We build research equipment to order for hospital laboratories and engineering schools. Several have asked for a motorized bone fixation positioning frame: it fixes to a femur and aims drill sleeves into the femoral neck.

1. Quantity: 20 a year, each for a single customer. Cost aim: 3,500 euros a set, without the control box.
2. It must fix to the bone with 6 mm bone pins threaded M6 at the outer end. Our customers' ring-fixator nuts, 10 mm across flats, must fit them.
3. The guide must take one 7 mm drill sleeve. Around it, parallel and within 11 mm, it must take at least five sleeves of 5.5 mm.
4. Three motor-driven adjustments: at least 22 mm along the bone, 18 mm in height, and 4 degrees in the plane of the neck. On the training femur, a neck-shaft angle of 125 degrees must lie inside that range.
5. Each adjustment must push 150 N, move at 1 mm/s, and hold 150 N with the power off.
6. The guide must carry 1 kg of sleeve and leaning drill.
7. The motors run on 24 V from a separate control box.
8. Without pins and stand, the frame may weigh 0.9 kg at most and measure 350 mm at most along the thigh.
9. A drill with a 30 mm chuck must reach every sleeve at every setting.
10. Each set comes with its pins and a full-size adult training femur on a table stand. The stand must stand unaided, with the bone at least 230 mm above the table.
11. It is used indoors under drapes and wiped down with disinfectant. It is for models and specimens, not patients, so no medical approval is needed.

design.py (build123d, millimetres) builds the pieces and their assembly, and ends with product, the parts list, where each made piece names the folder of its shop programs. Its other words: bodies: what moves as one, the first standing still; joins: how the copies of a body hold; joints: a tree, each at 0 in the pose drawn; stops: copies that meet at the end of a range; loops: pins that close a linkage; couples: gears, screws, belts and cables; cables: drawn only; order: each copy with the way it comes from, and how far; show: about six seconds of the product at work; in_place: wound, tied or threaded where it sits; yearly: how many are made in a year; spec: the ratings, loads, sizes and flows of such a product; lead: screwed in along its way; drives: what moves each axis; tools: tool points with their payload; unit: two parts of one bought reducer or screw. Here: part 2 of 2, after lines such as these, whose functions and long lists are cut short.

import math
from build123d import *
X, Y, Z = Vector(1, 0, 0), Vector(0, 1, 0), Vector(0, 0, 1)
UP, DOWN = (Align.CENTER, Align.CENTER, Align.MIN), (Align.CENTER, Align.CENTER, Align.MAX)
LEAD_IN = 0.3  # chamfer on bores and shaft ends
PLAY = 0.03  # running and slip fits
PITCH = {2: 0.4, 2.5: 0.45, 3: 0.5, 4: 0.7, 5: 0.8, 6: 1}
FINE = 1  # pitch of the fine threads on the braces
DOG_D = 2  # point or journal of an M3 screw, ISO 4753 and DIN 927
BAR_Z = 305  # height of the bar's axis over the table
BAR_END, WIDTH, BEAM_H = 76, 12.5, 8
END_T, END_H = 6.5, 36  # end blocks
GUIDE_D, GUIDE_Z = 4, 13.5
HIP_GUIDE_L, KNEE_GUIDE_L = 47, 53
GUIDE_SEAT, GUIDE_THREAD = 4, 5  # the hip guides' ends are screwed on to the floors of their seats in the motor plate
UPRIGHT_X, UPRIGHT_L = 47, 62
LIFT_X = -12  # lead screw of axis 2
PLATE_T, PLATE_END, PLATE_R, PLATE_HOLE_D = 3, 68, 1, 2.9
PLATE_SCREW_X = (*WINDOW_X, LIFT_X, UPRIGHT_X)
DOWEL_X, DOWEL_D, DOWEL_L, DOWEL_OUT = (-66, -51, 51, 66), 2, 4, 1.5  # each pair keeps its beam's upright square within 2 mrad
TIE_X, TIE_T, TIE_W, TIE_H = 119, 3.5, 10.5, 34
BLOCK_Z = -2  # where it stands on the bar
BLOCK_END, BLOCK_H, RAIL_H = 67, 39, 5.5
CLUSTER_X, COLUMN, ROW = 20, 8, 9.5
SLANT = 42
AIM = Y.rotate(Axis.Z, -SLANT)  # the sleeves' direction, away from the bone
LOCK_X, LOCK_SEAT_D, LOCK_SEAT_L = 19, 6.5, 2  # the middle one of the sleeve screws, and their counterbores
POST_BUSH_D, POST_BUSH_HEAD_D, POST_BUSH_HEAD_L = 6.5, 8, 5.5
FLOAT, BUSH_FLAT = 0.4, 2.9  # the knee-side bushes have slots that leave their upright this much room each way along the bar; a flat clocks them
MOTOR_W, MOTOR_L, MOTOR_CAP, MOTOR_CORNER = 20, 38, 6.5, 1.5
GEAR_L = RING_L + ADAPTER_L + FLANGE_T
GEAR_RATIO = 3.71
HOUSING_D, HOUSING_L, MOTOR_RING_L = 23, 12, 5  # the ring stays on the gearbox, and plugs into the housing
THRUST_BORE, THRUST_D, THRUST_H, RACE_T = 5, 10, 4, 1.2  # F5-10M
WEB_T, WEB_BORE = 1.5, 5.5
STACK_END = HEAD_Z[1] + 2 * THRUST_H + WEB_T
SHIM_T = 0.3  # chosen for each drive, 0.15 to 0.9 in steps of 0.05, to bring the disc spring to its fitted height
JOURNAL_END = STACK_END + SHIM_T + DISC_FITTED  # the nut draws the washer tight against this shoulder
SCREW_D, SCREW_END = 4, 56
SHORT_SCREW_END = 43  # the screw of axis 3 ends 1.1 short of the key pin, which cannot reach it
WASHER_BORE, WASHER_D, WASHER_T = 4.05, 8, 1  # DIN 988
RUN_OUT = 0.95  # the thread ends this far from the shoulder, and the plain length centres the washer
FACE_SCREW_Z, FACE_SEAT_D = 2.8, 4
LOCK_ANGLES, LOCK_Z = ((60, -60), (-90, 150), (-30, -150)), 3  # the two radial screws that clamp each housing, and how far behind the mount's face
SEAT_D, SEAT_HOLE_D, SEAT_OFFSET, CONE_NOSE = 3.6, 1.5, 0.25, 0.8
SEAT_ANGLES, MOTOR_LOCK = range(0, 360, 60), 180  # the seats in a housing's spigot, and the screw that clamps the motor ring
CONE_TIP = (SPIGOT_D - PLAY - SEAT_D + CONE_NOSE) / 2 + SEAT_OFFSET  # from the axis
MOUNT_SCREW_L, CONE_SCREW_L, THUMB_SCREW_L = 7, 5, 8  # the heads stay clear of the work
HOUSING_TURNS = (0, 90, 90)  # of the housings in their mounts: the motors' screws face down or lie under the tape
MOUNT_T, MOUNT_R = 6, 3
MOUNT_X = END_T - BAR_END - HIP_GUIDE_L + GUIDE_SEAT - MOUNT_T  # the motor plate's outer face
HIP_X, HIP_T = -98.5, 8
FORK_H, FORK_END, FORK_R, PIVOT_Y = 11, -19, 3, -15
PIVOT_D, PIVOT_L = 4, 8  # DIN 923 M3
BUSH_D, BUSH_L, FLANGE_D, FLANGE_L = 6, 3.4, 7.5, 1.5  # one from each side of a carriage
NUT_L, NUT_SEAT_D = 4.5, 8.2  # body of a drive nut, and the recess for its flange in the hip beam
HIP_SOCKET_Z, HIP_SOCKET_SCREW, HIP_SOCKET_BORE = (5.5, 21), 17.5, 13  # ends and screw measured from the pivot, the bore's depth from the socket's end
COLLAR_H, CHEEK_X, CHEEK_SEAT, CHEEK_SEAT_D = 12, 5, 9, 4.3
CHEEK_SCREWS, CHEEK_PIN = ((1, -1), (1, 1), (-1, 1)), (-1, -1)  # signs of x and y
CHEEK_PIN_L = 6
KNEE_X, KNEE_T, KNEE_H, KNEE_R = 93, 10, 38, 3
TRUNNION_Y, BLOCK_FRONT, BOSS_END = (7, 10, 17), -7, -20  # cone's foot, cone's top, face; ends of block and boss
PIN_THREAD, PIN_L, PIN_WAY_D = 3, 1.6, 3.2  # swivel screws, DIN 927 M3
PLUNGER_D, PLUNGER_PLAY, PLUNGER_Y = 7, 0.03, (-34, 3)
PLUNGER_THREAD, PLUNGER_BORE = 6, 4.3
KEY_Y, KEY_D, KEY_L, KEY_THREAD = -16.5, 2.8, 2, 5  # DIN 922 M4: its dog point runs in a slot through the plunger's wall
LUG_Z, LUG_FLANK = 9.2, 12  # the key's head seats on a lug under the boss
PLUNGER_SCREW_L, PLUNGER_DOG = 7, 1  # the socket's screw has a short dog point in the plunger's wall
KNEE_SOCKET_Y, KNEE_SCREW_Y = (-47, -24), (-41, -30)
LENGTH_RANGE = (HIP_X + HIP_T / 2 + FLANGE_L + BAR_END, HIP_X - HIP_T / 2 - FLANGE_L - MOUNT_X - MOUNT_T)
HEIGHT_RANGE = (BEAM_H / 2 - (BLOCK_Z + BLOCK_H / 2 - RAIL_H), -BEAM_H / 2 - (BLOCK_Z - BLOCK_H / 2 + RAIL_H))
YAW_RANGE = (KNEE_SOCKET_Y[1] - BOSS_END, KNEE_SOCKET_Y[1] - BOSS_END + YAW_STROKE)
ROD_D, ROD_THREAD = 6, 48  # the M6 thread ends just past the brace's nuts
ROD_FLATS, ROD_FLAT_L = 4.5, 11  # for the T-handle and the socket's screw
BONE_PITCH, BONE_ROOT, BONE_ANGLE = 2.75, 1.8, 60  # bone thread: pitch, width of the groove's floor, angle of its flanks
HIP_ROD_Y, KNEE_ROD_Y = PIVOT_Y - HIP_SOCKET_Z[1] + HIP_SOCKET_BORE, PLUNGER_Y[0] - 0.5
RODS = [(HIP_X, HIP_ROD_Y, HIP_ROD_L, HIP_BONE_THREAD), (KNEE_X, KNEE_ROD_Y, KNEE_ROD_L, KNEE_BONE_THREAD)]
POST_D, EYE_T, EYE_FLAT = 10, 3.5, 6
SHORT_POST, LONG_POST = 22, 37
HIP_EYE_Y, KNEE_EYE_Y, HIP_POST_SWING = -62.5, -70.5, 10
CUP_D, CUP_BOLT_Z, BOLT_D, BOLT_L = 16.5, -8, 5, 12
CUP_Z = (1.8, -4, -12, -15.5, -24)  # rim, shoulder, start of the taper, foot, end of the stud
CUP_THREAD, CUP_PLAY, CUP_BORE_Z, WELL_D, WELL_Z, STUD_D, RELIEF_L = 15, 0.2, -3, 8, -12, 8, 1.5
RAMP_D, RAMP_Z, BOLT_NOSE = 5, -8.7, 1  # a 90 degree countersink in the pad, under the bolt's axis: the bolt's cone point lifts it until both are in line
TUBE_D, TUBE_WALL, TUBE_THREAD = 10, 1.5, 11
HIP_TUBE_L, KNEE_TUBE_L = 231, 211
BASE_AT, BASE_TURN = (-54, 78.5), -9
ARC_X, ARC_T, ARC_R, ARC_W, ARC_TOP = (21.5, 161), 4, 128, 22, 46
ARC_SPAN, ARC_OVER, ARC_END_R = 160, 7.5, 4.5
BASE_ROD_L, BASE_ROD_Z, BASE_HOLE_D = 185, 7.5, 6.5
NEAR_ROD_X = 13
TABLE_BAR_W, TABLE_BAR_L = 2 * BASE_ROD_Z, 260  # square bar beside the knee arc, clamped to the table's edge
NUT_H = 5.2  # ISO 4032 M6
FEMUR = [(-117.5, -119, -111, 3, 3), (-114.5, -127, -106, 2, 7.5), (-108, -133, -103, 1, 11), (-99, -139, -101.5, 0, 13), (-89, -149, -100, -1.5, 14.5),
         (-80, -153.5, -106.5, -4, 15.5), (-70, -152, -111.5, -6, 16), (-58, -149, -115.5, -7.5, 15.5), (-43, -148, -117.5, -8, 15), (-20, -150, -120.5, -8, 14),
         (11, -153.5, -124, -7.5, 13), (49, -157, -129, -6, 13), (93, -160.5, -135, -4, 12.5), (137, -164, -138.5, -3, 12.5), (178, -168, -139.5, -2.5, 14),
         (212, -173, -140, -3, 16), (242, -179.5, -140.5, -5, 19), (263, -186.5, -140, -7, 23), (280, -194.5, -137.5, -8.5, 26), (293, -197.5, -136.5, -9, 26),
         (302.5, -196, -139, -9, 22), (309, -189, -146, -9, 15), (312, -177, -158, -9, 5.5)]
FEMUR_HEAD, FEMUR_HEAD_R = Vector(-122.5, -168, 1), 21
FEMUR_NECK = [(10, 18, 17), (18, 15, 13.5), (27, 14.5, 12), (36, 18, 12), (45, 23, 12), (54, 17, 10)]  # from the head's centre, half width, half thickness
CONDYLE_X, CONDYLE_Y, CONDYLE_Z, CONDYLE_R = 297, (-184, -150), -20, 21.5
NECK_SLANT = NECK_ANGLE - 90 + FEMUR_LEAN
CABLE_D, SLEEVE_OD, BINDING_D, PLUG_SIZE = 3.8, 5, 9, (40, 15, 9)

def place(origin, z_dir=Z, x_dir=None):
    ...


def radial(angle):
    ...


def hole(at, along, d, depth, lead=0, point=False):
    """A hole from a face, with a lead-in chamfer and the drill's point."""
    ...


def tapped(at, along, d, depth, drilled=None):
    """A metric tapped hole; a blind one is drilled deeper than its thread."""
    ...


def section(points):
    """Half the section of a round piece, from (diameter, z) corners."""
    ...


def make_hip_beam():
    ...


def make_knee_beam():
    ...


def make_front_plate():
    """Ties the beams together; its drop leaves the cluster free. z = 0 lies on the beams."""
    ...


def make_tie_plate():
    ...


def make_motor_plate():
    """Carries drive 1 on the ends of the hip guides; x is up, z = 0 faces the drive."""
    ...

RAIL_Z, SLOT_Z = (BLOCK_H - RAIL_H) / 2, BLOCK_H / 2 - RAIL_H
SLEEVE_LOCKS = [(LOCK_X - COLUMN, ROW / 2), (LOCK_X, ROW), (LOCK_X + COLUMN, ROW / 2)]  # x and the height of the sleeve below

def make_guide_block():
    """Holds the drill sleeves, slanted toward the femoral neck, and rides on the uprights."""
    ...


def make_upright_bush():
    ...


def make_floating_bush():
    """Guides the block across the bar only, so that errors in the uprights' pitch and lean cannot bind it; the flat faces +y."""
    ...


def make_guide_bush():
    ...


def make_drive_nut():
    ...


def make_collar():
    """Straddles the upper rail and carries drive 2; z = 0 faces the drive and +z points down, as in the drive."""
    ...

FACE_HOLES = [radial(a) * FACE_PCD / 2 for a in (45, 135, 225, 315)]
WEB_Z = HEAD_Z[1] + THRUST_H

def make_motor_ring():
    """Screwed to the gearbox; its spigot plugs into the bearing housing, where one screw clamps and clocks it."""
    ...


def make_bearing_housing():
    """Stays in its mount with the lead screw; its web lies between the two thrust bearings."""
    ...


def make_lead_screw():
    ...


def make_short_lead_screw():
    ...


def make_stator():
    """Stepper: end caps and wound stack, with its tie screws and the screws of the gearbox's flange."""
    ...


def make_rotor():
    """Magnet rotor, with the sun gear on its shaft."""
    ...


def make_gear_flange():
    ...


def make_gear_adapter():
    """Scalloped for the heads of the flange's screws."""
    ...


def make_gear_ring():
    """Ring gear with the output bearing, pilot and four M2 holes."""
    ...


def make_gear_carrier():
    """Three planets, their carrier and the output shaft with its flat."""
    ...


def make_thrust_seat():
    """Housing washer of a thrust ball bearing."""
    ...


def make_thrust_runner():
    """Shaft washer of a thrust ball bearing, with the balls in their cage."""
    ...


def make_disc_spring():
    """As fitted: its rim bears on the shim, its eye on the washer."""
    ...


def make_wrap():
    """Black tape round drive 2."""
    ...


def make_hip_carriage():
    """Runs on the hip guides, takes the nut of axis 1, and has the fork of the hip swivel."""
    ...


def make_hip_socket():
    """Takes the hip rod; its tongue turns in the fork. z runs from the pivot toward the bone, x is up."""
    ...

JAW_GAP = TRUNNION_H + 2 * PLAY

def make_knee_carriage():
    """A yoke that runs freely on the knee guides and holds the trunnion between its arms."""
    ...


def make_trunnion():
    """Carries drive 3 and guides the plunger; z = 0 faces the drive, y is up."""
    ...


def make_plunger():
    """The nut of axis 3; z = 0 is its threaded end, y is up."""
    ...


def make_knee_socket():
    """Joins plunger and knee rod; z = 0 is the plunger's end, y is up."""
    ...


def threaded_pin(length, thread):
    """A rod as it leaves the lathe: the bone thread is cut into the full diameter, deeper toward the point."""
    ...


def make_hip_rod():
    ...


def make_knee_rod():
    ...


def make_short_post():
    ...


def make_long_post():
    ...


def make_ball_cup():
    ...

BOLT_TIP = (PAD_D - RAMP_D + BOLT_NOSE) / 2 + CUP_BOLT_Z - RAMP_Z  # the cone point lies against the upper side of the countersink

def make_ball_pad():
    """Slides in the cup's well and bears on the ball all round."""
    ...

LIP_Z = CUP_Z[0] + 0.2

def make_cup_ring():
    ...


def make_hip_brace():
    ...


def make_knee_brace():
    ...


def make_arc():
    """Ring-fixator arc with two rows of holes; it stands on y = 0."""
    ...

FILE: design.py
def make_table_bar():
    """Lies on the table beside the knee arc; a screw clamp, packed with the set, grips its free end. z = 0 is the end under the bone."""
    with BuildPart() as part:
        Box(TABLE_BAR_W, TABLE_BAR_W, TABLE_BAR_L, align=UP)
        for z in (ARC_OVER, ARC_OVER + ARC_SPAN):
            hole((-TABLE_BAR_W / 2, 0, z), X, BASE_HOLE_D, TABLE_BAR_W)
    return part.part


def make_femur():
    """Teaching model in rigid foam, with the threads that the two rods have cut in it."""
    neck = Plane(origin=FEMUR_HEAD, x_dir=radial(-NECK_SLANT), z_dir=radial(90 - NECK_SLANT))
    taps = [place((x, y, 0), -Y, Z) * threaded_pin(length, thread) for x, y, length, thread in RODS]
    with BuildPart() as part:
        for x, y0, y1, z, high in FEMUR:
            with BuildSketch(Plane.YZ.offset(x)):
                with Locations(((y0 + y1) / 2, z)):
                    Ellipse((y1 - y0) / 2 + 0.1, min(high, (y1 - y0) / 2))
        loft()
        for along, wide, high in FEMUR_NECK:
            with BuildSketch(neck.offset(along)):
                Ellipse(wide, high)
        loft()
        with Locations(neck):
            Sphere(FEMUR_HEAD_R)
        with Locations(*((CONDYLE_X, y, CONDYLE_Z) for y in CONDYLE_Y)):
            Sphere(CONDYLE_R)
        for tap in taps:
            add(tap, mode=Mode.SUBTRACT)
    return part.part


# ================================================================ standard parts

def round_part(points):
    with BuildPart() as part:
        revolve(section(points), Axis.Z)
    return part.part


def shank(d, length, dog=None, nose=None):
    """A screw's threaded length, with a dog point (diameter, length) beyond it, or ending in a cone point with this nose."""
    tip = (d - nose) / 2 if nose else 0.6 * PITCH[d] if d == 6 else 0.12 * d
    end = [(0, -length - dog[1]), (dog[0] - 0.2, -length - dog[1]), (dog[0], 0.1 - length - dog[1]), (dog[0], -length)] if dog else [(0, -length)]
    return end + [(d - 2 * tip, -length), (d, tip - length), (d, 0)]


def pan_screw(d, length, head_d, head_h, dog=None, nose=None):
    with BuildPart() as part:
        revolve(section(shank(d, length, dog, nose) + [(head_d, 0), (head_d, 0.45 * head_h), (0.85 * head_d, 0.8 * head_h), (0.57 * head_d, head_h), (0, head_h)]), Axis.Z)
        with Locations((0, 0, head_h)):
            for turn in (0, 90):
                Box(0.5 * head_d, 0.12 * head_d, 0.6 * head_h, rotation=(0, 0, turn), align=DOWN, mode=Mode.SUBTRACT)
    return part.part


def slotted_screw(d, length, dog, head_d=None, head_h=0):
    """A slotted screw with a dog point: DIN 922 with a head, DIN 927 without."""
    head = [(head_d, 0), (head_d, 0.7 * head_h), (0.75 * head_d, head_h)] if head_d else []
    with BuildPart() as part:
        revolve(section(shank(d, length, dog) + [*head, (0, head_h)]), Axis.Z)
        with Locations((0, 0, head_h)):
            Box(2 * d, 0.16 * d, 0.3 * d, align=DOWN, mode=Mode.SUBTRACT)
    return part.part


def socket_screw(d, length, key, head=(), nose=None):
    """A set screw, or with a head's (diameter, z) corners a cap or button screw."""
    top = head[-1][1] if head else 0
    with BuildPart() as part:
        revolve(section(shank(d, length, nose=nose) + [*head, (0, top)]), Axis.Z)
        with BuildSketch(Plane.XY.offset(top)):
            RegularPolygon(key / 2, 6, major_radius=False)
        extrude(amount=-(0.65 * top if head else 0.8 * key), mode=Mode.SUBTRACT)
    return part.part


def hexagon(flats, height, bore=0, below=None):
    """A nut, or with the (diameter, z) corners of a shank below it a bolt."""
    corner, c = flats / math.cos(math.radians(30)), 0.06 * flats
    with BuildPart() as part:
        with BuildSketch():
            RegularPolygon(flats / 2, 6, major_radius=False)
        extrude(amount=height)
        revolve(section([(bore, 0), (flats - 0.1, 0), (corner + 0.1, c), (corner + 0.1, height - c), (flats - 0.1, height), (bore, height)]), Axis.Z, mode=Mode.INTERSECT)
        if below:
            revolve(section(below), Axis.Z)
    return part.part


BOLT_CONE = (BOLT_D - BOLT_NOSE) / 2


def make_lock_bolt():
    return hexagon(8, 3.5, below=[(0, -BOLT_L), (BOLT_NOSE, -BOLT_L), (BOLT_D, BOLT_CONE - BOLT_L), (BOLT_D, 0), (0, 0)])


def make_thumb_screw():
    """DIN 653 M3."""
    return round_part(shank(3, THUMB_SCREW_L, nose=CONE_NOSE) + [(11.4, 0), (12, 0.3), (12, 2.2), (11.4, 2.5), (0, 2.5)])


def flat_washer(bore, d, thickness):
    return round_part([(bore, 0), (d, 0), (d, thickness), (bore, thickness)])


def pin(d, length, c=None):
    c = c or d / 10
    return round_part([(0, 0), (d - 2 * c, 0), (d, c), (d, length - c), (d - 2 * c, length), (0, length)])


def make_hip_guide():
    with BuildPart() as part:
        add(pin(GUIDE_D, HIP_GUIDE_L, LEAD_IN))
        tapped((0, 0, 0), Z, 2, GUIDE_THREAD, GUIDE_THREAD + 1.5)
    return part.part


def make_pivot_screw():
    """DIN 923 slotted shoulder screw."""
    with BuildPart() as part:
        revolve(section([(0, -PIVOT_L - 4.5), (2.3, -PIVOT_L - 4.5), (3, -PIVOT_L - 4.1), (3, -PIVOT_L), (PIVOT_D, -PIVOT_L), (PIVOT_D, 0), (7, 0), (7, 1.3), (6, 1.8), (0, 1.8)]), Axis.Z)
        with Locations((0, 0, 1.8)):
            Box(8, 0.8, 0.9, align=DOWN, mode=Mode.SUBTRACT)
    return part.part


def make_plug():
    """Keyed four-pole plug, moulded on to its cable; it lies on z = 0 and the cable enters at x = 0."""
    length, width, height = PLUG_SIZE
    with BuildPart() as part:
        with BuildSketch(Plane.YZ.offset(10)):
            with Locations((0, height / 2)):
                RectangleRounded(width, height, 2.5)
        extrude(amount=length - 20)
        with Locations(place((0, 0, height / 2), X)):
            Cone(3, 4, 10, align=UP)
        with Locations((length - 5, 0, height / 2)):
            Box(10, 12, 4.5)
        with Locations((length - 4, 0, height / 2 + 0.9)):
            Box(8, 11, 1.9, mode=Mode.SUBTRACT)
    return part.part


# ================================================================ places

BAR = Location((0, 0, BAR_Z))
BLOCK = BAR * Location((0, 0, BLOCK_Z))
HIP, KNEE = BAR * Location((HIP_X, 0, 0)), BAR * Location((KNEE_X, 0, 0))
MOUNTS = [BAR * place((MOUNT_X, 0, 0), X, Z), BLOCK * place((LIFT_X, 0, BLOCK_H / 2 + COLLAR_H), -Z, -Y), KNEE * place((0, TRUNNION_Y[2], 0), -Y, X)]
DRIVES = [mount * Location((0, 0, -HOUSING_L), (0, 0, turn)) for mount, turn in zip(MOUNTS, HOUSING_TURNS)]
STATORS = [DRIVES[0], DRIVES[1] * Rot(0, 0, -HOUSING_TURNS[1]), DRIVES[2]]  # the leads of motors 1 and 3 leave downward, those of motor 2 to the back
THRUSTS = [drive * seat for drive in DRIVES for seat in (place((0, 0, WEB_Z), -Z), place((0, 0, WEB_Z + WEB_T)))]
TIE = BAR * place((TIE_X, 0, 0), X, Z)
BASE = Location((*BASE_AT, 0), (0, 0, BASE_TURN))


def world(location, *point):
    return (location * Location(point)).position


def way(location, direction):
    return world(location, *direction) - location.position


def cone_screw_at(frame, angle, length):
    """A cone-point screw, as tightened, behind the face at the frame's z = 0."""
    return frame * place(radial(angle) * (CONE_TIP + length) + Z * LOCK_Z, radial(angle))


MOUTHS = [drive * Location((0, 0, MOTOR_RING_L)) for drive in DRIVES]


def foot_x(top, tube):
    """Where along the near rod a brace of this tube's length stands."""
    start, along = world(BASE, 0, -ARC_SPAN, BASE_ROD_Z + SHORT_POST), way(BASE, X)
    nearest = (top - start).dot(along)
    return nearest + math.sqrt((tube - 2 * CUP_Z[3]) ** 2 - (top - start - along * nearest).length ** 2)


POST_WAYS = [Vector(math.sin(math.radians(HIP_POST_SWING)), 0, math.cos(math.radians(HIP_POST_SWING))), -Z, Z, -Z]  # from each ball to its eye
TOP_BALLS = [world(HIP, 0, HIP_EYE_Y, 0) - POST_WAYS[0] * SHORT_POST, world(KNEE, 0, KNEE_EYE_Y, -LONG_POST)]
FOOT_X = [foot_x(top, tube) for top, tube in zip(TOP_BALLS, (HIP_TUBE_L, KNEE_TUBE_L))]
FOOT_BALLS = [world(BASE, x, -ARC_SPAN, BASE_ROD_Z + SHORT_POST) for x in FOOT_X]
BRACE_WAYS = [(top - foot).normalized() for top, foot in zip(TOP_BALLS, FOOT_BALLS)]
CUPS = [place(ball, up * side, Y - up * Y.dot(up)) for top, foot, up in zip(TOP_BALLS, FOOT_BALLS, BRACE_WAYS) for ball, side in ((top, 1), (foot, -1))]


def nut_pair(frame, at, along, grip):
    return [frame * place(Vector(at) + along * (side * grip / 2), along * side, Z) for side in (-1, 1)]


ARC_GRIPS = ((ARC_X[0], ARC_T), (ARC_X[1] - TABLE_BAR_W / 2, ARC_T + TABLE_BAR_W))  # the knee arc's nuts hold the table bar too
NUTS = [*(n for y in (0, -ARC_SPAN) for x, grip in ARC_GRIPS for n in nut_pair(BASE, (x, y, BASE_ROD_Z), X, grip)),
        *(n for x in FOOT_X for n in nut_pair(BASE, (x, -ARC_SPAN, BASE_ROD_Z), X, EYE_T)),
        *nut_pair(HIP, (0, HIP_EYE_Y, 0), Y, EYE_T), *nut_pair(KNEE, (0, KNEE_EYE_Y, 0), Y, EYE_T)]
PLUGS = [Location((175, y, 0)) for y in (-48, -68, -88)]


if __name__ == "__main__":
    stator, rotor, flange, adapter, ring, carrier = make_stator(), make_rotor(), make_gear_flange(), make_gear_adapter(), make_gear_ring(), make_gear_carrier()
    motor_ring, housing, long_screw = make_motor_ring(), make_bearing_housing(), make_lead_screw()
    seat, runner, disc_spring = make_thrust_seat(), make_thrust_runner(), make_disc_spring()
    guide_bush, upright_bush, floating_bush, drive_nut = make_guide_bush(), make_upright_bush(), make_floating_bush(), make_drive_nut()
    short_post, cup, pad, cup_ring, lock_bolt, arc, plug = make_short_post(), make_ball_cup(), make_ball_pad(), make_cup_ring(), make_lock_bolt(), make_arc(), make_plug()
    hip_guide, knee_guide, upright = make_hip_guide(), pin(GUIDE_D, KNEE_GUIDE_L, LEAD_IN), pin(GUIDE_D, UPRIGHT_L, LEAD_IN)
    dowel, base_rod = pin(DOWEL_D, DOWEL_L), round_part(shank(6, BASE_ROD_L) + [(0, 0)])
    pan_2x4, pan_2x8, pan_25x6, pan_25x8 = pan_screw(2, 4, 4, 1.6), pan_screw(2, 8, 4, 1.6), pan_screw(2.5, 6, 5, 2.1), pan_screw(2.5, 8, 5, 2.1)
    set_2x3, set_3x4, cone_screw = socket_screw(2, 3, 0.9), socket_screw(3, 4, 1.5), socket_screw(3, CONE_SCREW_L, 1.5, nose=CONE_NOSE)
    cap_2x6 = socket_screw(2, 6, 1.5, [(3.8, 0), (3.8, 2)])
    button_3x5 = socket_screw(3, 5, 2, [(5.7, 0), (5.7, 0.25), (5.2, 0.65), (2.5, 1.65)])
    mount_screw, swivel_pin = pan_screw(3, MOUNT_SCREW_L, 5.6, 2.4, nose=CONE_NOSE), slotted_screw(3, PIN_THREAD, (DOG_D, PIN_L))
    key_pin, plunger_screw = slotted_screw(4, KEY_THREAD, (KEY_D, KEY_L), 5.5, 2.4), pan_screw(3, PLUNGER_SCREW_L, 5.6, 2.4, (DOG_D, PLUNGER_DOG))
    nut_6, thin_nut_4 = hexagon(10, NUT_H, 6), hexagon(7, 2, 4)
    washer, shim = flat_washer(WASHER_BORE, WASHER_D, WASHER_T), flat_washer(THRUST_BORE + 0.05, THRUST_D, SHIM_T)

    assembly = Compound(children=[
        BAR * make_hip_beam(),  # Hip beam-1
        BAR * make_knee_beam(),  # Knee beam-1
        BAR * place((0, -WIDTH / 2, 0), -Y, X) * make_front_plate(),  # Front plate-1
        *[BAR * place((x, -WIDTH / 2 - PLATE_T, 0), -Y) * pan_25x6 for x in PLATE_SCREW_X],  # Plate screw
        *[BAR * place((x, -WIDTH / 2 - DOWEL_OUT, 0), Y) * dowel for x in DOWEL_X],  # Plate dowel
        *[MOUNTS[0] * Location((x, 0, MOUNT_T - GUIDE_SEAT)) * hip_guide for x in (GUIDE_Z, -GUIDE_Z)],  # Hip guide
        *[BAR * place((BAR_END - END_T, 0, z), X) * knee_guide for z in (GUIDE_Z, -GUIDE_Z)],  # Knee guide
        *[BAR * Location((x, 0, -UPRIGHT_L / 2)) * upright for x in (-UPRIGHT_X, UPRIGHT_X)],  # Upright
        *[BAR * place((x, GUIDE_D / 2 + 4, 0), Y) * set_3x4 for x in (-UPRIGHT_X, UPRIGHT_X)],  # Upright screw
        MOUNTS[0] * make_motor_plate(),  # Motor plate-1
        *[MOUNTS[0] * place((x, 0, 0), -Z) * cap_2x6 for x in (GUIDE_Z, -GUIDE_Z)],  # Guide screw
        TIE * make_tie_plate(),  # Tie plate-1
        *[TIE * place((x, -GUIDE_D / 2 - 3, TIE_T / 2), -Y) * set_2x3 for x in (GUIDE_Z, -GUIDE_Z)],  # Tie screw
        HIP * place((HIP_T / 2, 0, 0), -X) * drive_nut,  # Drive nut-1
        BAR * place((LIFT_X, 0, BEAM_H / 2 - FLANGE_L), -Z) * drive_nut,  # Drive nut-2

        BLOCK * make_guide_block(),  # Guide block-1
        *[BLOCK * place((-UPRIGHT_X, 0, s * BLOCK_H / 2), -s * Z) * upright_bush for s in (1, -1)],  # Upright bush
        *[BLOCK * place((UPRIGHT_X, 0, s * BLOCK_H / 2), -s * Z, s * X) * floating_bush for s in (1, -1)],  # Floating bush
        *[BLOCK * place((x, -y - 4, s * RAIL_Z), -Y) * pan_2x4 for s in (1, -1) for x, y in ((-UPRIGHT_X, (POST_BUSH_D - PLAY) / 2), (UPRIGHT_X, BUSH_FLAT))],  # Bush screw
        *[BLOCK * Location((x, 0, BLOCK_H / 2 - LOCK_SEAT_L)) * set_3x4 for x, _ in SLEEVE_LOCKS],  # Sleeve screw
        MOUNTS[1] * make_collar(),  # Collar-1
        *[BLOCK * place((LIFT_X + sx * CHEEK_X, sy * CHEEK_SEAT, RAIL_Z), sy * Y) * pan_2x8 for sx, sy in CHEEK_SCREWS],  # Collar screw
        BLOCK * place((LIFT_X - CHEEK_X, -CHEEK_SEAT, RAIL_Z), Y) * pin(DOWEL_D, CHEEK_PIN_L),  # Collar dowel-1

        HIP * make_hip_carriage(),  # Hip carriage-1
        *[HIP * place((s * HIP_T / 2, 0, z), -s * X) * guide_bush for s in (1, -1) for z in (GUIDE_Z, -GUIDE_Z)],  # Guide bush
        HIP * place((0, PIVOT_Y, FORK_H / 2), Z, radial(25)) * make_pivot_screw(),  # Pivot screw-1
        HIP * place((0, PIVOT_Y, 0), -Y, Z) * make_hip_socket(),  # Hip socket-1
        HIP * Location((0, PIVOT_Y - HIP_SOCKET_SCREW, ROD_FLATS / 2 + 8)) * pan_25x8,  # Hip rod screw-1

        KNEE * make_knee_carriage(),  # Knee carriage-1
        *[KNEE * place((s * KNEE_T / 2, 0, z), -s * X) * guide_bush for s in (1, -1) for z in (GUIDE_Z, -GUIDE_Z)],  # Guide bush
        *[KNEE * place((0, 0, s * (JAW_GAP / 2 + PIN_THREAD)), s * Z) * swivel_pin for s in (1, -1)],  # Swivel pin
        MOUNTS[2] * make_trunnion(),  # Trunnion-1
        KNEE * place((0, KEY_Y, -LUG_Z), -Z) * key_pin,  # Key pin-1
        KNEE * place((0, PLUNGER_Y[1], 0), -Y, X) * make_plunger(),  # Plunger-1
        KNEE * place((0, KNEE_SOCKET_Y[1], 0), -Y, X) * make_knee_socket(),  # Knee socket-1
        KNEE * place(((PLUNGER_D - PLUNGER_PLAY) / 2 + PLUNGER_SCREW_L, KNEE_SCREW_Y[1], 0), X) * plunger_screw,  # Plunger screw-1
        KNEE * Location((0, KNEE_SCREW_Y[0], ROD_FLATS / 2 + 5)) * button_3x5,  # Knee rod screw-1

        *[at * stator for at in STATORS],  # Stepper stator
        *[drive * rotor for drive in DRIVES],  # Stepper rotor
        *[drive * flange for drive in DRIVES],  # Gearbox flange
        *[drive * adapter for drive in DRIVES],  # Gearbox adapter
        *[drive * ring for drive in DRIVES],  # Gearbox ring
        *[drive * carrier for drive in DRIVES],  # Gearbox carrier
        *[drive * motor_ring for drive in DRIVES],  # Motor ring
        *[drive * Location(at + Z * FACE_SCREW_Z) * cap_2x6 for drive in DRIVES for at in FACE_HOLES],  # Housing screw
        *[drive * housing for drive in DRIVES],  # Bearing housing
        *[cone_screw_at(mouth, MOTOR_LOCK, CONE_SCREW_L) * cone_screw for mouth in MOUTHS[:2]],  # Motor screw
        cone_screw_at(MOUTHS[2], MOTOR_LOCK, THUMB_SCREW_L) * make_thumb_screw(),  # Thumb screw-1
        *[drive * long_screw for drive in DRIVES[:2]],  # Lead screw
        DRIVES[2] * make_short_lead_screw(),  # Short lead screw-1
        *[at * seat for at in THRUSTS],  # Thrust bearing seat
        *[at * runner for at in THRUSTS],  # Thrust bearing runner
        *[drive * Location((0, 0, STACK_END)) * shim for drive in DRIVES],  # Preload shim
        *[drive * Location((0, 0, STACK_END + SHIM_T)) * disc_spring for drive in DRIVES],  # Disc spring
        *[drive * Location((0, 0, JOURNAL_END)) * washer for drive in DRIVES],  # Thrust washer
        *[drive * Location((0, 0, JOURNAL_END + WASHER_T)) * thin_nut_4 for drive in DRIVES],  # Thrust nut
        *[cone_screw_at(mount, a, MOUNT_SCREW_L) * mount_screw for mount, angles in zip(MOUNTS[:2], LOCK_ANGLES) for a in angles],  # Mount screw
        *[cone_screw_at(MOUNTS[2], a, CONE_SCREW_L) * cone_screw for a in LOCK_ANGLES[2]],  # Trunnion screw
        STATORS[1] * make_wrap(),  # Tape wrap-1

        HIP * place((0, HIP_ROD_Y, 0), -Y, Z) * make_hip_rod(),  # Hip rod-1
        KNEE * place((0, KNEE_ROD_Y, 0), -Y, Z) * make_knee_rod(),  # Knee rod-1
        BAR * make_femur(),  # Femur-1
        place(TOP_BALLS[0], POST_WAYS[0], Y) * short_post,  # Short post-1
        *[place(ball, -Z, way(BASE, X)) * short_post for ball in FOOT_BALLS],  # Short post
        place(TOP_BALLS[1], Z, Y) * make_long_post(),  # Long post-1
        *[at * cup for at in CUPS],  # Ball cup
        *[at * pad for at in CUPS],  # Ball pad
        *[at * cup_ring for at in CUPS],  # Cup ring

        *[at * place((BOLT_TIP + BOLT_L, 0, CUP_BOLT_Z), X) * lock_bolt for at in CUPS],  # Lock bolt
        CUPS[0] * place((0, 0, CUP_Z[3]), -Z) * make_hip_brace(),  # Hip brace-1
        CUPS[2] * place((0, 0, CUP_Z[3]), -Z) * make_knee_brace(),  # Knee brace-1
        *[BASE * place((x - ARC_T / 2, -ARC_SPAN / 2, 0), X, Y) * arc for x in ARC_X],  # Arc
        BASE * place((ARC_X[1] - (ARC_T + TABLE_BAR_W) / 2, -ARC_SPAN - ARC_OVER, BASE_ROD_Z), Y, X) * make_table_bar(),  # Table bar-1
        *[BASE * place((x, y, BASE_ROD_Z), -X) * base_rod for x, y in ((0, 0), (NEAR_ROD_X, -ARC_SPAN))],  # Base rod
        *[at * nut_6 for at in NUTS],  # Nut
        *[at * plug for at in PLUGS],  # Plug
    ])


# ================================================================ product

ALU, FREE_STAINLESS, BRONZE = "aluminium 6061-T6", "stainless steel 303", "phosphor bronze"
HARD_STAINLESS, ROD_STAINLESS, TUBE_STEEL = "stainless steel 420", "stainless steel 316", "structural steel S355"
GREY, MATT, BRIGHT, YELLOW_ZINC = "#8f979c anodised aluminium", "#8a9296 stainless steel", "stainless steel", "#a39a4e zinc steel"
DARK_BRONZE = "#5a5342 bronze"
GEARMOTOR = "planetary gearbox stepper motor NEMA 8, 20 x 38, 0.6 A 0.04 N m, 3.71:1, shaft 6 x 6.5"
THRUST_BEARING = "thrust ball bearing F5-10M, 5 x 10 x 4"
TURNS = 360 / PITCH[SCREW_D]  # degrees of a lead screw for one millimetre
AXES = ("length", "height", "yaw")
THRUST = 150  # newtons that an axis pushes and holds
CONE_L = (3 - CONE_NOSE) / 2
LEAD_SCREWS = ("Lead screw-1", "Lead screw-2", "Short lead screw-1")
MOUNT_SCREWS = (("Mount screw-1", "Mount screw-2"), ("Mount screw-3", "Mount screw-4"), ("Trunnion screw-1", "Trunnion screw-2"))
MOTOR_SCREWS = ("Motor screw-1", "Motor screw-2", "Thumb screw-1")


def thread(male, d, start, end, pitch=None):
    return {"male": male, "d": d, "pitch": pitch or PITCH[d], "from": list(start), "to": list(end)}


def made(name, material, finish, *threads):
    return {name: {"folder": name.lower().replace(" ", "_"), "material": material, "finish": finish, **({"threads": list(threads)} if threads else {})}}


def bought(name, what, finish=BRIGHT, **more):
    return {name: {"bought": what, "finish": finish, **more}}


def bought_screw(name, what, d, start, end, finish=BRIGHT, material="stainless steel"):
    return bought(name, what, finish, material=material, threads=[thread(True, d, Z * -start, Z * -end)])


def copies(name, *numbers):
    return [f"{name}-{n}" for n in numbers]


def gearmotor(n):
    return [f"{name}-{n}" for name in ("Stepper stator", "Stepper rotor", "Gearbox flange", "Gearbox adapter", "Gearbox ring", "Gearbox carrier")]


def drive_fixed(n):
    return [*(f"{name}-{n}" for name in ("Stepper stator", "Gearbox flange", "Gearbox adapter", "Gearbox ring", "Motor ring", "Bearing housing")),
            *copies("Housing screw", *range(4 * n - 3, 4 * n + 1)), *copies("Thrust bearing seat", 2 * n - 1, 2 * n), *MOUNT_SCREWS[n - 1], MOTOR_SCREWS[n - 1]]


def drive_turning(n):
    return [LEAD_SCREWS[n - 1], *(f"{name}-{n}" for name in ("Gearbox carrier", "Preload shim", "Disc spring", "Thrust washer", "Thrust nut")),
            *copies("Thrust bearing runner", 2 * n - 1, 2 * n)]


def put(names, origin=None, travel=20):
    names = [names] if isinstance(names, str) else names
    return {"put": names, **({"from": list(origin), "travel": travel} if origin else {})}


def drive_steps(n):
    """A depth gauge reads the journal's shoulder over the outer bearing, and the shim takes up all but the disc spring's fitted height.
    The thrust nut is tightened on that shoulder while a key in the coupling holds the screw."""
    ahead, bearing = way(DRIVES[n - 1], Z), lambda k: [f"Thrust bearing seat-{k}", f"Thrust bearing runner-{k}"]
    return [{"group": f"drive {n}", "steps": [
                put(LEAD_SCREWS[n - 1]), put(bearing(2 * n - 1), ahead, 55), put(f"Bearing housing-{n}", ahead, 60), put(bearing(2 * n), ahead, 50),
                *(put(f"{name}-{n}", ahead, 45) for name in ("Preload shim", "Disc spring", "Thrust washer", "Thrust nut"))]},
            {"group": f"motor {n}", "steps": [put(gearmotor(n)), put(f"Motor ring-{n}", ahead), put(copies("Housing screw", *range(4 * n - 3, 4 * n + 1)), ahead)]}]


def mount_steps(n):
    """The housing goes in straight and doesn't turn: a key in the coupling runs its screw into the nut."""
    mount = MOUNTS[n - 1]
    return [put(f"@drive {n}", way(mount, -Z), 55), *(put(name, way(mount, radial(a))) for name, a in zip(MOUNT_SCREWS[n - 1], LOCK_ANGLES[n - 1]))]


def motor_steps(n):
    drive = DRIVES[n - 1]
    return [put(f"@motor {n}", way(drive, -Z), 10), put(MOTOR_SCREWS[n - 1], way(drive, radial(MOTOR_LOCK)))]


def ball_steps(n, post):
    """The ring goes over the post's eye, and the cup with its pad is screwed into it."""
    out, along = way(CUPS[n - 1], Z), POST_WAYS[n - 1]
    tilt = {"at": list(CUPS[n - 1].position), "axis": list(out.cross(along).normalized()), "angle": out.get_angle(along)}
    return [{"group": f"cup {n}", "steps": [put(f"Ball cup-{n}"), put(f"Ball pad-{n}", out), put(f"Lock bolt-{n}", way(CUPS[n - 1], X))]},
            {"group": f"ball joint {n}", "steps": [put(post), {**put(f"Cup ring-{n}", along, 50), "turn": tilt}, put(f"@cup {n}", -out)]}]


def brace_steps(name, n, posts):
    up = BRACE_WAYS[n // 2]
    return [*ball_steps(n, posts[0]), *ball_steps(n + 1, posts[1]),
            {"group": name, "steps": [put(f"{name}-1"), put(f"@ball joint {n}", up), put(f"@ball joint {n + 1}", -up)]}]


def run(*points):
    """A cable's way through (body, x, y, z) points beside the bar."""
    spots = [Vector(p[1:]) + Z * BAR_Z for p in points]
    return [[p[0], list(spot), list((spots[min(k + 1, len(spots) - 1)] - spots[max(k - 1, 0)]).normalized())] for k, (p, spot) in enumerate(zip(points, spots))]


def to_plug(n):
    x, y, _ = PLUGS[n].position
    return [("stand", x - 22, y + 3, PLUG_SIZE[2] - BAR_Z), ("stand", x - 8, y, PLUG_SIZE[2] / 2 - BAR_Z), ("stand", x, y, PLUG_SIZE[2] / 2 - BAR_Z)]


ALONG = way(BASE, X)
LEADS = [
    [("bar", -188, 0, -6.5), ("bar", -188, 1, -19), ("bar", -182, 6, -32), ("bar", -166, 14, -39), ("bar", -142, 24, -45), ("bar", -110, 41, -50)],
    [("guide block", -12, 6.5, 96), ("guide block", -12, 8, 102), ("guide block", -10, 17, 104), ("guide block", -9, 25, 94), ("guide block", -9, 26, 76), ("guide block", -8, 25, 56)],
    [("trunnion", 93, 86.5, -6.5), ("trunnion", 93, 88, -22), ("trunnion", 90, 104, -37), ("trunnion", 73, 129, -43), ("trunnion", 57, 147, -53), ("trunnion", 41, 165, -62)]]
BINDING = [(41, 62, -138), (50, 56, -144), (59, 51, -150)]  # tape holds the three cables together here
SPREAD = [Vector(1.4, 1.6, 0.6), Vector(-1.4, -0.4, 1.8), Vector(0, -1.2, -2)]  # where each lies in the bundle
HANGS = [[("stand", *point) for point in (*before, *(Vector(p) + spread for p in BINDING), *after)] for spread, (before, after) in zip(SPREAD, (
    ([(-68, 56, -66), (-20, 70, -88), (20, 73, -119)], [(78, 46, -164), (101, 39, -188), (112, 21, -216), (119, -4, -250)]),
    ([(-6, 24, 27), (-3, 32, -8), (2, 52, -62), (17, 68, -112)], [(72, 43, -163), (85, 33, -186), (99, 13, -216), (112, -10, -248)]),
    ([(24, 166, -72), (9, 153, -85), (2, 137, -98), (2, 106, -115), (18, 76, -129)], [(76, 45, -166), (96, 39, -188), (107, 21, -216), (114, -5, -249)])))]

# The setting at which the middle hole lies on the axis of the femoral neck. Motor 3 stands in the drill's way there, and is pulled off
# by its thumb screw before a sleeve goes in: the lead screw stays in its bearings and locks itself, and every hole is then free for a
# 30 mm chuck at every setting. The shaft's flat lets the motor back in at the same angle only, so the count of steps holds.
SWING, HIP_PIVOT = SLANT - NECK_SLANT, Vector(HIP_X, PIVOT_Y, 0)
HEAD_ON_BAR = (FEMUR_HEAD - HIP_PIVOT).rotate(Axis.Z, -SWING) + HIP_PIVOT
NECK_LINE = HEAD_ON_BAR - AIM * (HEAD_ON_BAR.Y / AIM.Y)
AIMED = (round(NECK_LINE.X - CLUSTER_X, 1), round(NECK_LINE.Z - BLOCK_Z, 1), round((KNEE_X - HIP_X) * math.tan(math.radians(SWING)), 1))

product = {
    "name": "Three-motor femoral aiming and positioning frame",
    "yearly": 20,
    "pieces": {
        **made("Hip beam", ALU, GREY), **made("Knee beam", ALU, GREY), **made("Guide block", ALU, GREY), **made("Motor plate", ALU, GREY), **made("Tie plate", ALU, GREY),
        **made("Table bar", ALU, GREY), **made("Collar", ALU, GREY), **made("Trunnion", ALU, "#9aa0a6 anodised aluminium"),
        **made("Bearing housing", ALU, "aluminium"), **made("Motor ring", ALU, "#c3c9e0 anodised aluminium"),
        **made("Front plate", HARD_STAINLESS, "#858b84 stainless steel"), **made("Arc", HARD_STAINLESS, BRIGHT),
        **made("Hip carriage", FREE_STAINLESS, MATT), **made("Knee carriage", FREE_STAINLESS, MATT), **made("Hip socket", FREE_STAINLESS, MATT), **made("Knee socket", FREE_STAINLESS, MATT),
        **{k: v for name, end in (("Lead screw", SCREW_END), ("Short lead screw", SHORT_SCREW_END))
           for k, v in made(name, FREE_STAINLESS, BRIGHT, thread(True, SCREW_D, Z * (JOURNAL_END + RUN_OUT), Z * end)).items()},
        **made("Drive nut", BRONZE, DARK_BRONZE, thread(False, SCREW_D, Z * -FLANGE_L, Z * NUT_L)),
        **made("Plunger", BRONZE, DARK_BRONZE, thread(False, SCREW_D, Z * 0, Z * PLUNGER_THREAD)),
        **made("Guide bush", BRONZE, DARK_BRONZE), **made("Upright bush", BRONZE, "nickel"), **made("Floating bush", BRONZE, "nickel"),
        **{k: v for name in ("Hip rod", "Knee rod") for k, v in made(name, ROD_STAINLESS, BRIGHT, thread(True, ROD_D, Z * 0, Z * ROD_THREAD)).items()},
        **made("Short post", HARD_STAINLESS, BRIGHT), **made("Long post", HARD_STAINLESS, BRIGHT), **made("Ball pad", HARD_STAINLESS, BRIGHT),
        **made("Ball cup", "free-cutting steel 11SMnPb30", YELLOW_ZINC, thread(True, CUP_THREAD, Z * CUP_Z[0], Z * (CUP_Z[1] + RELIEF_L), FINE),
               thread(True, STUD_D, Z * (CUP_Z[3] - RELIEF_L), Z * CUP_Z[4], FINE)),
        **made("Cup ring", FREE_STAINLESS, BRIGHT, thread(False, CUP_THREAD, Z * CUP_Z[1], Z * (LIP_Z - RELIEF_L), FINE)),
        **{k: v for name, length in (("Hip brace", HIP_TUBE_L), ("Knee brace", KNEE_TUBE_L)) for k, v in made(
            name, TUBE_STEEL, YELLOW_ZINC, thread(False, STUD_D, Z * 0, Z * TUBE_THREAD, FINE), thread(False, STUD_D, Z * length, Z * (length - TUBE_THREAD), FINE)).items()},

        **bought("Stepper stator", GEARMOTOR, "black paint", material="steel", grams=65), **bought("Stepper rotor", GEARMOTOR, "steel", material="steel", grams=15),
        **bought("Gearbox flange", GEARMOTOR, "aluminium", material="aluminium", grams=3), **bought("Gearbox adapter", GEARMOTOR, "#1f56b4 paint", material="aluminium", grams=5),
        **bought("Gearbox ring", GEARMOTOR, "#cfd2e0 paint", material="steel", grams=27, threads=[thread(False, 2, at, at - Z * 5) for at in FACE_HOLES]),
        **bought("Gearbox carrier", GEARMOTOR, "steel", material="steel", grams=11),
        **bought("Thrust bearing seat", THRUST_BEARING, material="stainless steel", grams=0.5), **bought("Thrust bearing runner", THRUST_BEARING, material="stainless steel", grams=0.8),
        **bought("Disc spring", "DIN 2093 disc spring B10, 10 x 5.2 x 0.4, stainless", material="stainless spring steel 301"),
        **bought("Preload shim", f"DIN 988 shim ring 5 x 10 x {SHIM_T}, A2, thickness chosen at assembly", material="stainless steel"),
        **bought("Thrust washer", "DIN 988 support washer 4 x 8 x 1, A2", material="stainless steel"),
        **bought("Hip guide", f"linear shaft 4 h6 x {HIP_GUIDE_L}, hardened and ground stainless, one end tapped M2", material=HARD_STAINLESS, threads=[thread(False, 2, Z * 0, Z * GUIDE_THREAD)]),
        **{k: v for name, length in (("Knee guide", KNEE_GUIDE_L), ("Upright", UPRIGHT_L))
           for k, v in bought(name, f"linear shaft 4 h6 x {length}, hardened and ground stainless", material=HARD_STAINLESS).items()},
        **bought_screw("Pivot screw", "DIN 923 slotted shoulder screw M3, shoulder 4 x 8, A2", 3, PIVOT_L, PIVOT_L + 4.5),
        **bought_screw("Mount screw", f"pan head screw M3 x {MOUNT_SCREW_L} with cone point (ISO 4753 TC), A2", 3, 0, MOUNT_SCREW_L - CONE_L),
        **{k: v for name in ("Trunnion screw", "Motor screw")
           for k, v in bought_screw(name, f"socket set screw M3 x {CONE_SCREW_L} with cone point (ISO 4027), A2", 3, 0, CONE_SCREW_L - CONE_L).items()},
        **bought_screw("Thumb screw", f"DIN 653 knurled thumb screw M3 x {THUMB_SCREW_L} with cone point, A2", 3, 0, THUMB_SCREW_L - CONE_L),
        **bought_screw("Key pin", "DIN 922 slotted screw with small head and dog point, M4 x 5, A2", 4, 0, KEY_THREAD),
        **bought_screw("Swivel pin", "DIN 927 slotted pivot screw M3, journal 2 x 1.6, A2", 3, 0, PIN_THREAD),
        **bought_screw("Plunger screw", "pan head screw M3 x 8 with short dog point (ISO 4753 SD)", 3, 0, PLUNGER_SCREW_L, YELLOW_ZINC, "steel"),
        **bought_screw("Lock bolt", "hexagon screw M5 x 12 with cone point (ISO 4753 TC), A2", BOLT_D, 0, BOLT_L - BOLT_CONE),
        **bought("Tape wrap", "self-adhesive PVC tape, 19 wide", "black plastic", material="PVC", grams=3, flexible=True),
        # The frame works on the femur: it is bought whole and drilled to the thread's core, and the fluted rods tap it as they go in. It is drawn as they leave it
        **bought("Femur", "anatomical model femur, rigid polyurethane foam", "#e4e6c4 plastic", material="polyurethane", grams=250),
        **bought("Plug", "moulded keyed plug, 4 poles, 30 V 1.5 A", "black plastic", material="PVC", grams=8),
        **bought("Plate screw", "ISO7045 M2.5x6"), **bought("Collar screw", "ISO7045 M2x8"), **bought("Bush screw", "ISO7045 M2x4"),
        **bought("Hip rod screw", "ISO7045 M2.5x8", YELLOW_ZINC), **bought("Knee rod screw", "ISO7380 M3x5"),
        **bought("Upright screw", "ISO4026 M3x4"), **bought("Sleeve screw", "ISO4026 M3x4"), **bought("Tie screw", "ISO4026 M2x3"),
        **bought("Guide screw", "ISO4762 M2x6"), **bought("Housing screw", "ISO4762 M2x6"), **bought("Thrust nut", "ISO4035 M4"),
        **bought("Plate dowel", f"ISO2338 2x{DOWEL_L}"), **bought("Collar dowel", f"ISO2338 2x{CHEEK_PIN_L}"),
        **bought("Nut", "ISO4032 M6"), **bought("Base rod", f"ROD M6x{BASE_ROD_L}")},

    # The stand takes all that isn't listed: base, braces, femur, rods, sockets and plunger. Its four ball joints are set by hand
    "bodies": {
        "stand": ["Arc-1", "Arc-2"],
        "hip carriage": ["Hip carriage-1", "Drive nut-1", "Pivot screw-1", *copies("Guide bush", 1, 2, 3, 4)],
        "bar": ["Hip beam-1", "Knee beam-1", "Front plate-1", "Motor plate-1", "Tie plate-1", "Drive nut-2", *copies("Plate screw", *range(1, 6)), *copies("Plate dowel", *range(1, 5)),
                *(c for name in ("Hip guide", "Knee guide", "Upright", "Upright screw", "Guide screw", "Tie screw") for c in copies(name, 1, 2)), *drive_fixed(1)],
        "guide block": ["Guide block-1", "Collar-1", "Collar dowel-1", "Tape wrap-1", *copies("Upright bush", 1, 2), *copies("Floating bush", 1, 2), *copies("Bush screw", 1, 2, 3, 4),
                        *copies("Sleeve screw", 1, 2, 3), *copies("Collar screw", 1, 2, 3), *drive_fixed(2)],
        "knee carriage": ["Knee carriage-1", *copies("Guide bush", 5, 6, 7, 8), *copies("Swivel pin", 1, 2)],
        "trunnion": ["Trunnion-1", "Key pin-1", *drive_fixed(3)],
        **{f"{axis} screw": drive_turning(n) for n, axis in enumerate(AXES, 1)},
        **{f"{axis} rotor": [f"Stepper rotor-{n}"] for n, axis in enumerate(AXES, 1)}},

    # Thread locker keeps the swivel screws just clear of the trunnion; the other small screws have it too, and are held by their threads alone here
    "joins": [
        *([f"Hip guide-{n}", "Hip beam-1", "press"] for n in (1, 2)), *([f"Knee guide-{n}", "Knee beam-1", "press"] for n in (1, 2)),
        *([f"Plate dowel-{n}", "Hip beam-1" if x < 0 else "Knee beam-1", "press"] for n, x in enumerate(DOWEL_X, 1)),
        *([f"Guide bush-{n}", "Hip carriage-1" if n < 5 else "Knee carriage-1", "press"] for n in range(1, 9)),
        *([f"Swivel pin-{n}", "Knee carriage-1", "glue"] for n in (1, 2)),
        ["Drive nut-1", "Hip carriage-1", "press"], ["Drive nut-2", "Hip beam-1", "press"], ["Collar dowel-1", "Guide block-1", "press"], ["Tape wrap-1", "Stepper stator-2", "glue"]],

    # Off the bone both swivels swing 12 degrees each way at least, and the knee slide runs 29 mm. On the bone they follow the drives;
    # the ranges of hip swivel and knee slide are what one drive at a time leaves them
    "joints": [
        {"name": "hip swivel", "type": "hinge", "on": "stand", "moves": "hip carriage", "at": list(world(HIP, 0, PIVOT_Y, 0)), "axis": [0, 0, 1], "range": [-1.1, 3.5]},
        {"name": "length", "type": "slide", "on": "hip carriage", "moves": "bar", "at": list(HIP.position), "axis": [1, 0, 0], "range": list(LENGTH_RANGE)},
        {"name": "height", "type": "slide", "on": "bar", "moves": "guide block", "at": list(world(BAR, LIFT_X, 0, 0)), "axis": [0, 0, 1], "range": list(HEIGHT_RANGE)},
        {"name": "knee slide", "type": "slide", "on": "bar", "moves": "knee carriage", "at": list(KNEE.position), "axis": [1, 0, 0], "range": [-LENGTH_RANGE[1], -LENGTH_RANGE[0]]},
        {"name": "yaw", "type": "slide", "on": "stand", "moves": "trunnion", "at": list(KNEE.position), "axis": [0, 1, 0], "range": list(YAW_RANGE)},
        *({"name": f"{axis} {part}", "type": "hinge", "on": on, "moves": f"{axis} {part}", "at": list(world(drive, 0, 0, z)), "axis": list(way(drive, Z))}
          for axis, on, drive in zip(AXES, ("bar", "guide block", "trunnion"), DRIVES) for part, z in (("screw", WEB_Z), ("rotor", -GEAR_L - MOTOR_L / 2)))],
    "loops": [{"between": ["knee carriage", "trunnion"], "at": list(KNEE.position), "axis": [0, 0, 1]}],
    "stops": [
        {"joint": "length", "at": LENGTH_RANGE[0], "between": ["Hip beam-1", "Guide bush-1"]}, {"joint": "length", "at": LENGTH_RANGE[1], "between": ["Motor plate-1", "Guide bush-3"]},
        *({"joint": "height", "at": end, "between": ["Guide block-1", "Hip beam-1"]} for end in HEIGHT_RANGE),
        {"joint": "yaw", "at": YAW_RANGE[0], "between": ["Trunnion-1", "Knee socket-1"]}, {"joint": "yaw", "at": YAW_RANGE[1], "between": ["Key pin-1", "Plunger-1"]}],
    "couples": [
        *({"follows": f"{axis} screw", "drive": axis, "ratio": sign * TURNS, "between": [screw, nut]}
          for axis, sign, screw, nut in zip(AXES, (1, -1, -1), LEAD_SCREWS, ("Drive nut-1", "Drive nut-2", "Plunger-1"))),
        *({"follows": f"{axis} rotor", "drive": f"{axis} screw", "ratio": GEAR_RATIO, "between": [f"Stepper rotor-{n}", f"Gearbox carrier-{n}"], "unit": True} for n, axis in enumerate(AXES, 1))],
    # 150 N takes 67 N mm at the screw with its bearings, and 20 of the motor's 40 N mm: at its full 0.6 A the motor stalls at 300 N. The screws lock themselves (lead angle 3.6 degrees).
    "drives": [{"joint": axis, "by": [f"Stepper stator-{n}", f"Stepper rotor-{n}"], "rated": THRUST, "peak": 2 * THRUST, "speed": 1} for n, axis in enumerate(AXES, 1)],
    "tools": [{"on": "Guide block-1", "at": list(world(BLOCK, CLUSTER_X, 0, 0)), "payload_kg": 1}],  # a drill sleeve and the drill that leans on it; an estimate

    # Supply, in the separate control box: 24 V 2 A, isolated and fused, for the drivers, and 5 V 0.5 A for the microcontroller. The latching stop button cuts the 24 V only.
    # Motors 1, 2 and 3 (two phases each): the box's three current-regulating drivers, through the yellow, green and white cable (4 x 0.25 mm2) and Plug-1, -2 and -3.
    # Sense resistors fix the currents, and nothing is turned down by hand. Motor 1 gets its full 0.6 A: friction in the hip bushes leaves it 157 N running
    # and 224 N stalled at the bone. Motor 2 gets 0.6 A too: its load cocks the upright bushes, which leaves 153 N at the knee-side sleeves. Motor 3 gets 0.42 A: 155 N running, 220 N stalled.
    # One second after a move each driver drops to a quarter of its current: the screws hold the aim, and the motors stay cool enough to touch.
    # The frame has no brake, encoder, sensor or fan: the screws lock themselves and steps are counted. The axes are zeroed against their stops once,
    # at a quarter of the current, before the frame goes on to the rods, and never on a bone. After a stop nothing moves and the count is kept.
    # After a stall or a loss of power the three gaps (motor plate to carriage, beam to rail, boss to socket) are read with a calliper and keyed in.
    # The aim is checked by X-ray before each wire.
    "cables": [
        *({"d": CABLE_D, "finish": "black rubber", "through": run(*lead, *hang, *to_plug(n))} for n, (lead, hang) in enumerate(zip(LEADS, HANGS))),
        *({"d": SLEEVE_OD, "finish": f"{colour} plastic", "through": run(*lead, hang[0])[:-1]} for lead, hang, colour in zip(LEADS, HANGS, ("#c9b93a", "#2f8f62", "white"))),
        {"d": BINDING_D, "finish": "#3c3c44 plastic", "through": run(*(("stand", *point) for point in BINDING))}],

    "order": [
        *(group for n in (1, 2, 3) for group in drive_steps(n)),
        {"group": "hip beam", "steps": [put("Hip beam-1"), put("Drive nut-2", Z), put(copies("Hip guide", 1, 2), -X), put(copies("Plate dowel", 1, 2), -Y)]},
        {"group": "knee beam", "steps": [put("Knee beam-1"), put(copies("Knee guide", 1, 2), X), put(copies("Plate dowel", 3, 4), -Y)]},
        # The bush screws are set to 0.05 N m, with thread locker: their full torque would pinch the bushes on the uprights
        {"group": "guide block", "steps": [
            put("Guide block-1"), put(["Upright bush-1", "Floating bush-1"], Z), put(["Upright bush-2", "Floating bush-2"], -Z), put(copies("Bush screw", 1, 2, 3, 4), -Y),
            put(copies("Sleeve screw", 1, 2, 3), Z), put("Collar-1", Z), put("Collar dowel-1", -Y), put("Collar screw-1", -Y), put(copies("Collar screw", 2, 3), Y)]},
        {"group": "hip carriage", "steps": [
            put("Hip carriage-1"), put([*copies("Guide bush", 1, 2), "Drive nut-1"], X), put(copies("Guide bush", 3, 4), -X), put("Hip socket-1", -Y), put("Pivot screw-1", Z)]},
        {"group": "trunnion", "steps": [put("Trunnion-1"), put("Plunger-1", -Y, 30), put("Key pin-1", -Z), put("Knee socket-1", -Y), put("Plunger screw-1", X)]},
        {"group": "knee carriage", "steps": [
            put("Knee carriage-1"), put(copies("Guide bush", 5, 6), X), put(copies("Guide bush", 7, 8), -X), put("@trunnion", -X, 30), put("Swivel pin-1", Z), put("Swivel pin-2", -Z)]},
        {"group": "frame", "steps": [
            put("Front plate-1"), put("@hip beam", Y), put("@knee beam", Y), put("@guide block", Y, 30), put(copies("Upright", 1, 2), Z, 65),
            put(copies("Upright screw", 1, 2), Y), put(copies("Plate screw", *range(1, 6)), -Y),  # tightened once the block runs freely
            put("@hip carriage", -X, 35), put("Motor plate-1", -X), put(copies("Guide screw", 1, 2), -X),
            put("@knee carriage", X, 45), put("Tie plate-1", X), put(copies("Tie screw", 1, 2), Y),
            *mount_steps(1), *motor_steps(1), *mount_steps(2), *motor_steps(2), {"put": ["Tape wrap-1"], "in_place": "wound"}, *mount_steps(3)]},
        *brace_steps("Hip brace", 1, ("Short post-1", "Short post-2")), *brace_steps("Knee brace", 3, ("Long post-1", "Short post-3")),
        {"group": "bone", "steps": [
            put("Femur-1"), *({**put(name, Y, 38.5), "lead": BONE_PITCH, "at": list(at.position)} for name, at in (("Hip rod-1", HIP), ("Knee rod-1", KNEE))), put(copies("Nut", 13, 15), Y, 55)]},
        put("Arc-1"), put(copies("Base rod", 1, 2), ALONG, 30), put(copies("Nut", 1, 5), -ALONG, 25), put(copies("Nut", 2, 6), ALONG, 180),
        put("Nut-9", ALONG, 175), put("@Hip brace", ALONG, 175), put("Nut-10", ALONG, 165),
        put(copies("Nut", 3, 7), ALONG, 65), put("Table bar-1", ALONG, 60), put("Arc-2", ALONG, 45), put(copies("Nut", 4, 8), ALONG, 40),
        put("Nut-11", ALONG), put("@Knee brace", ALONG), put("Nut-12", ALONG),
        put("@bone", -Y, 50), put(copies("Nut", 14, 16), Y, 45),
        put("@frame", Y, 20), put(["Hip rod screw-1", "Knee rod screw-1"], Z), *motor_steps(3), put(copies("Plug", 1, 2, 3), Z)],

    "show": [{"move": dict(zip(AXES, target)), "seconds": 1.2} for target in ((7, -6, -3), (-15, 10, 11), AIMED, AIMED, (0, 0, 0))],
    "spec": {"grams": 1850, "volts": 24,  # an estimate: 1.1 kg of frame, rods and braces, 0.5 kg of base with its table bar and 0.25 kg of model femur
             # Screws, bar and bone rods carry this on each axis; the stand carries only weight, payload and the drill's push and pull
             "loads": [{"joint": axis, "newtons": THRUST} for axis in AXES]},
}
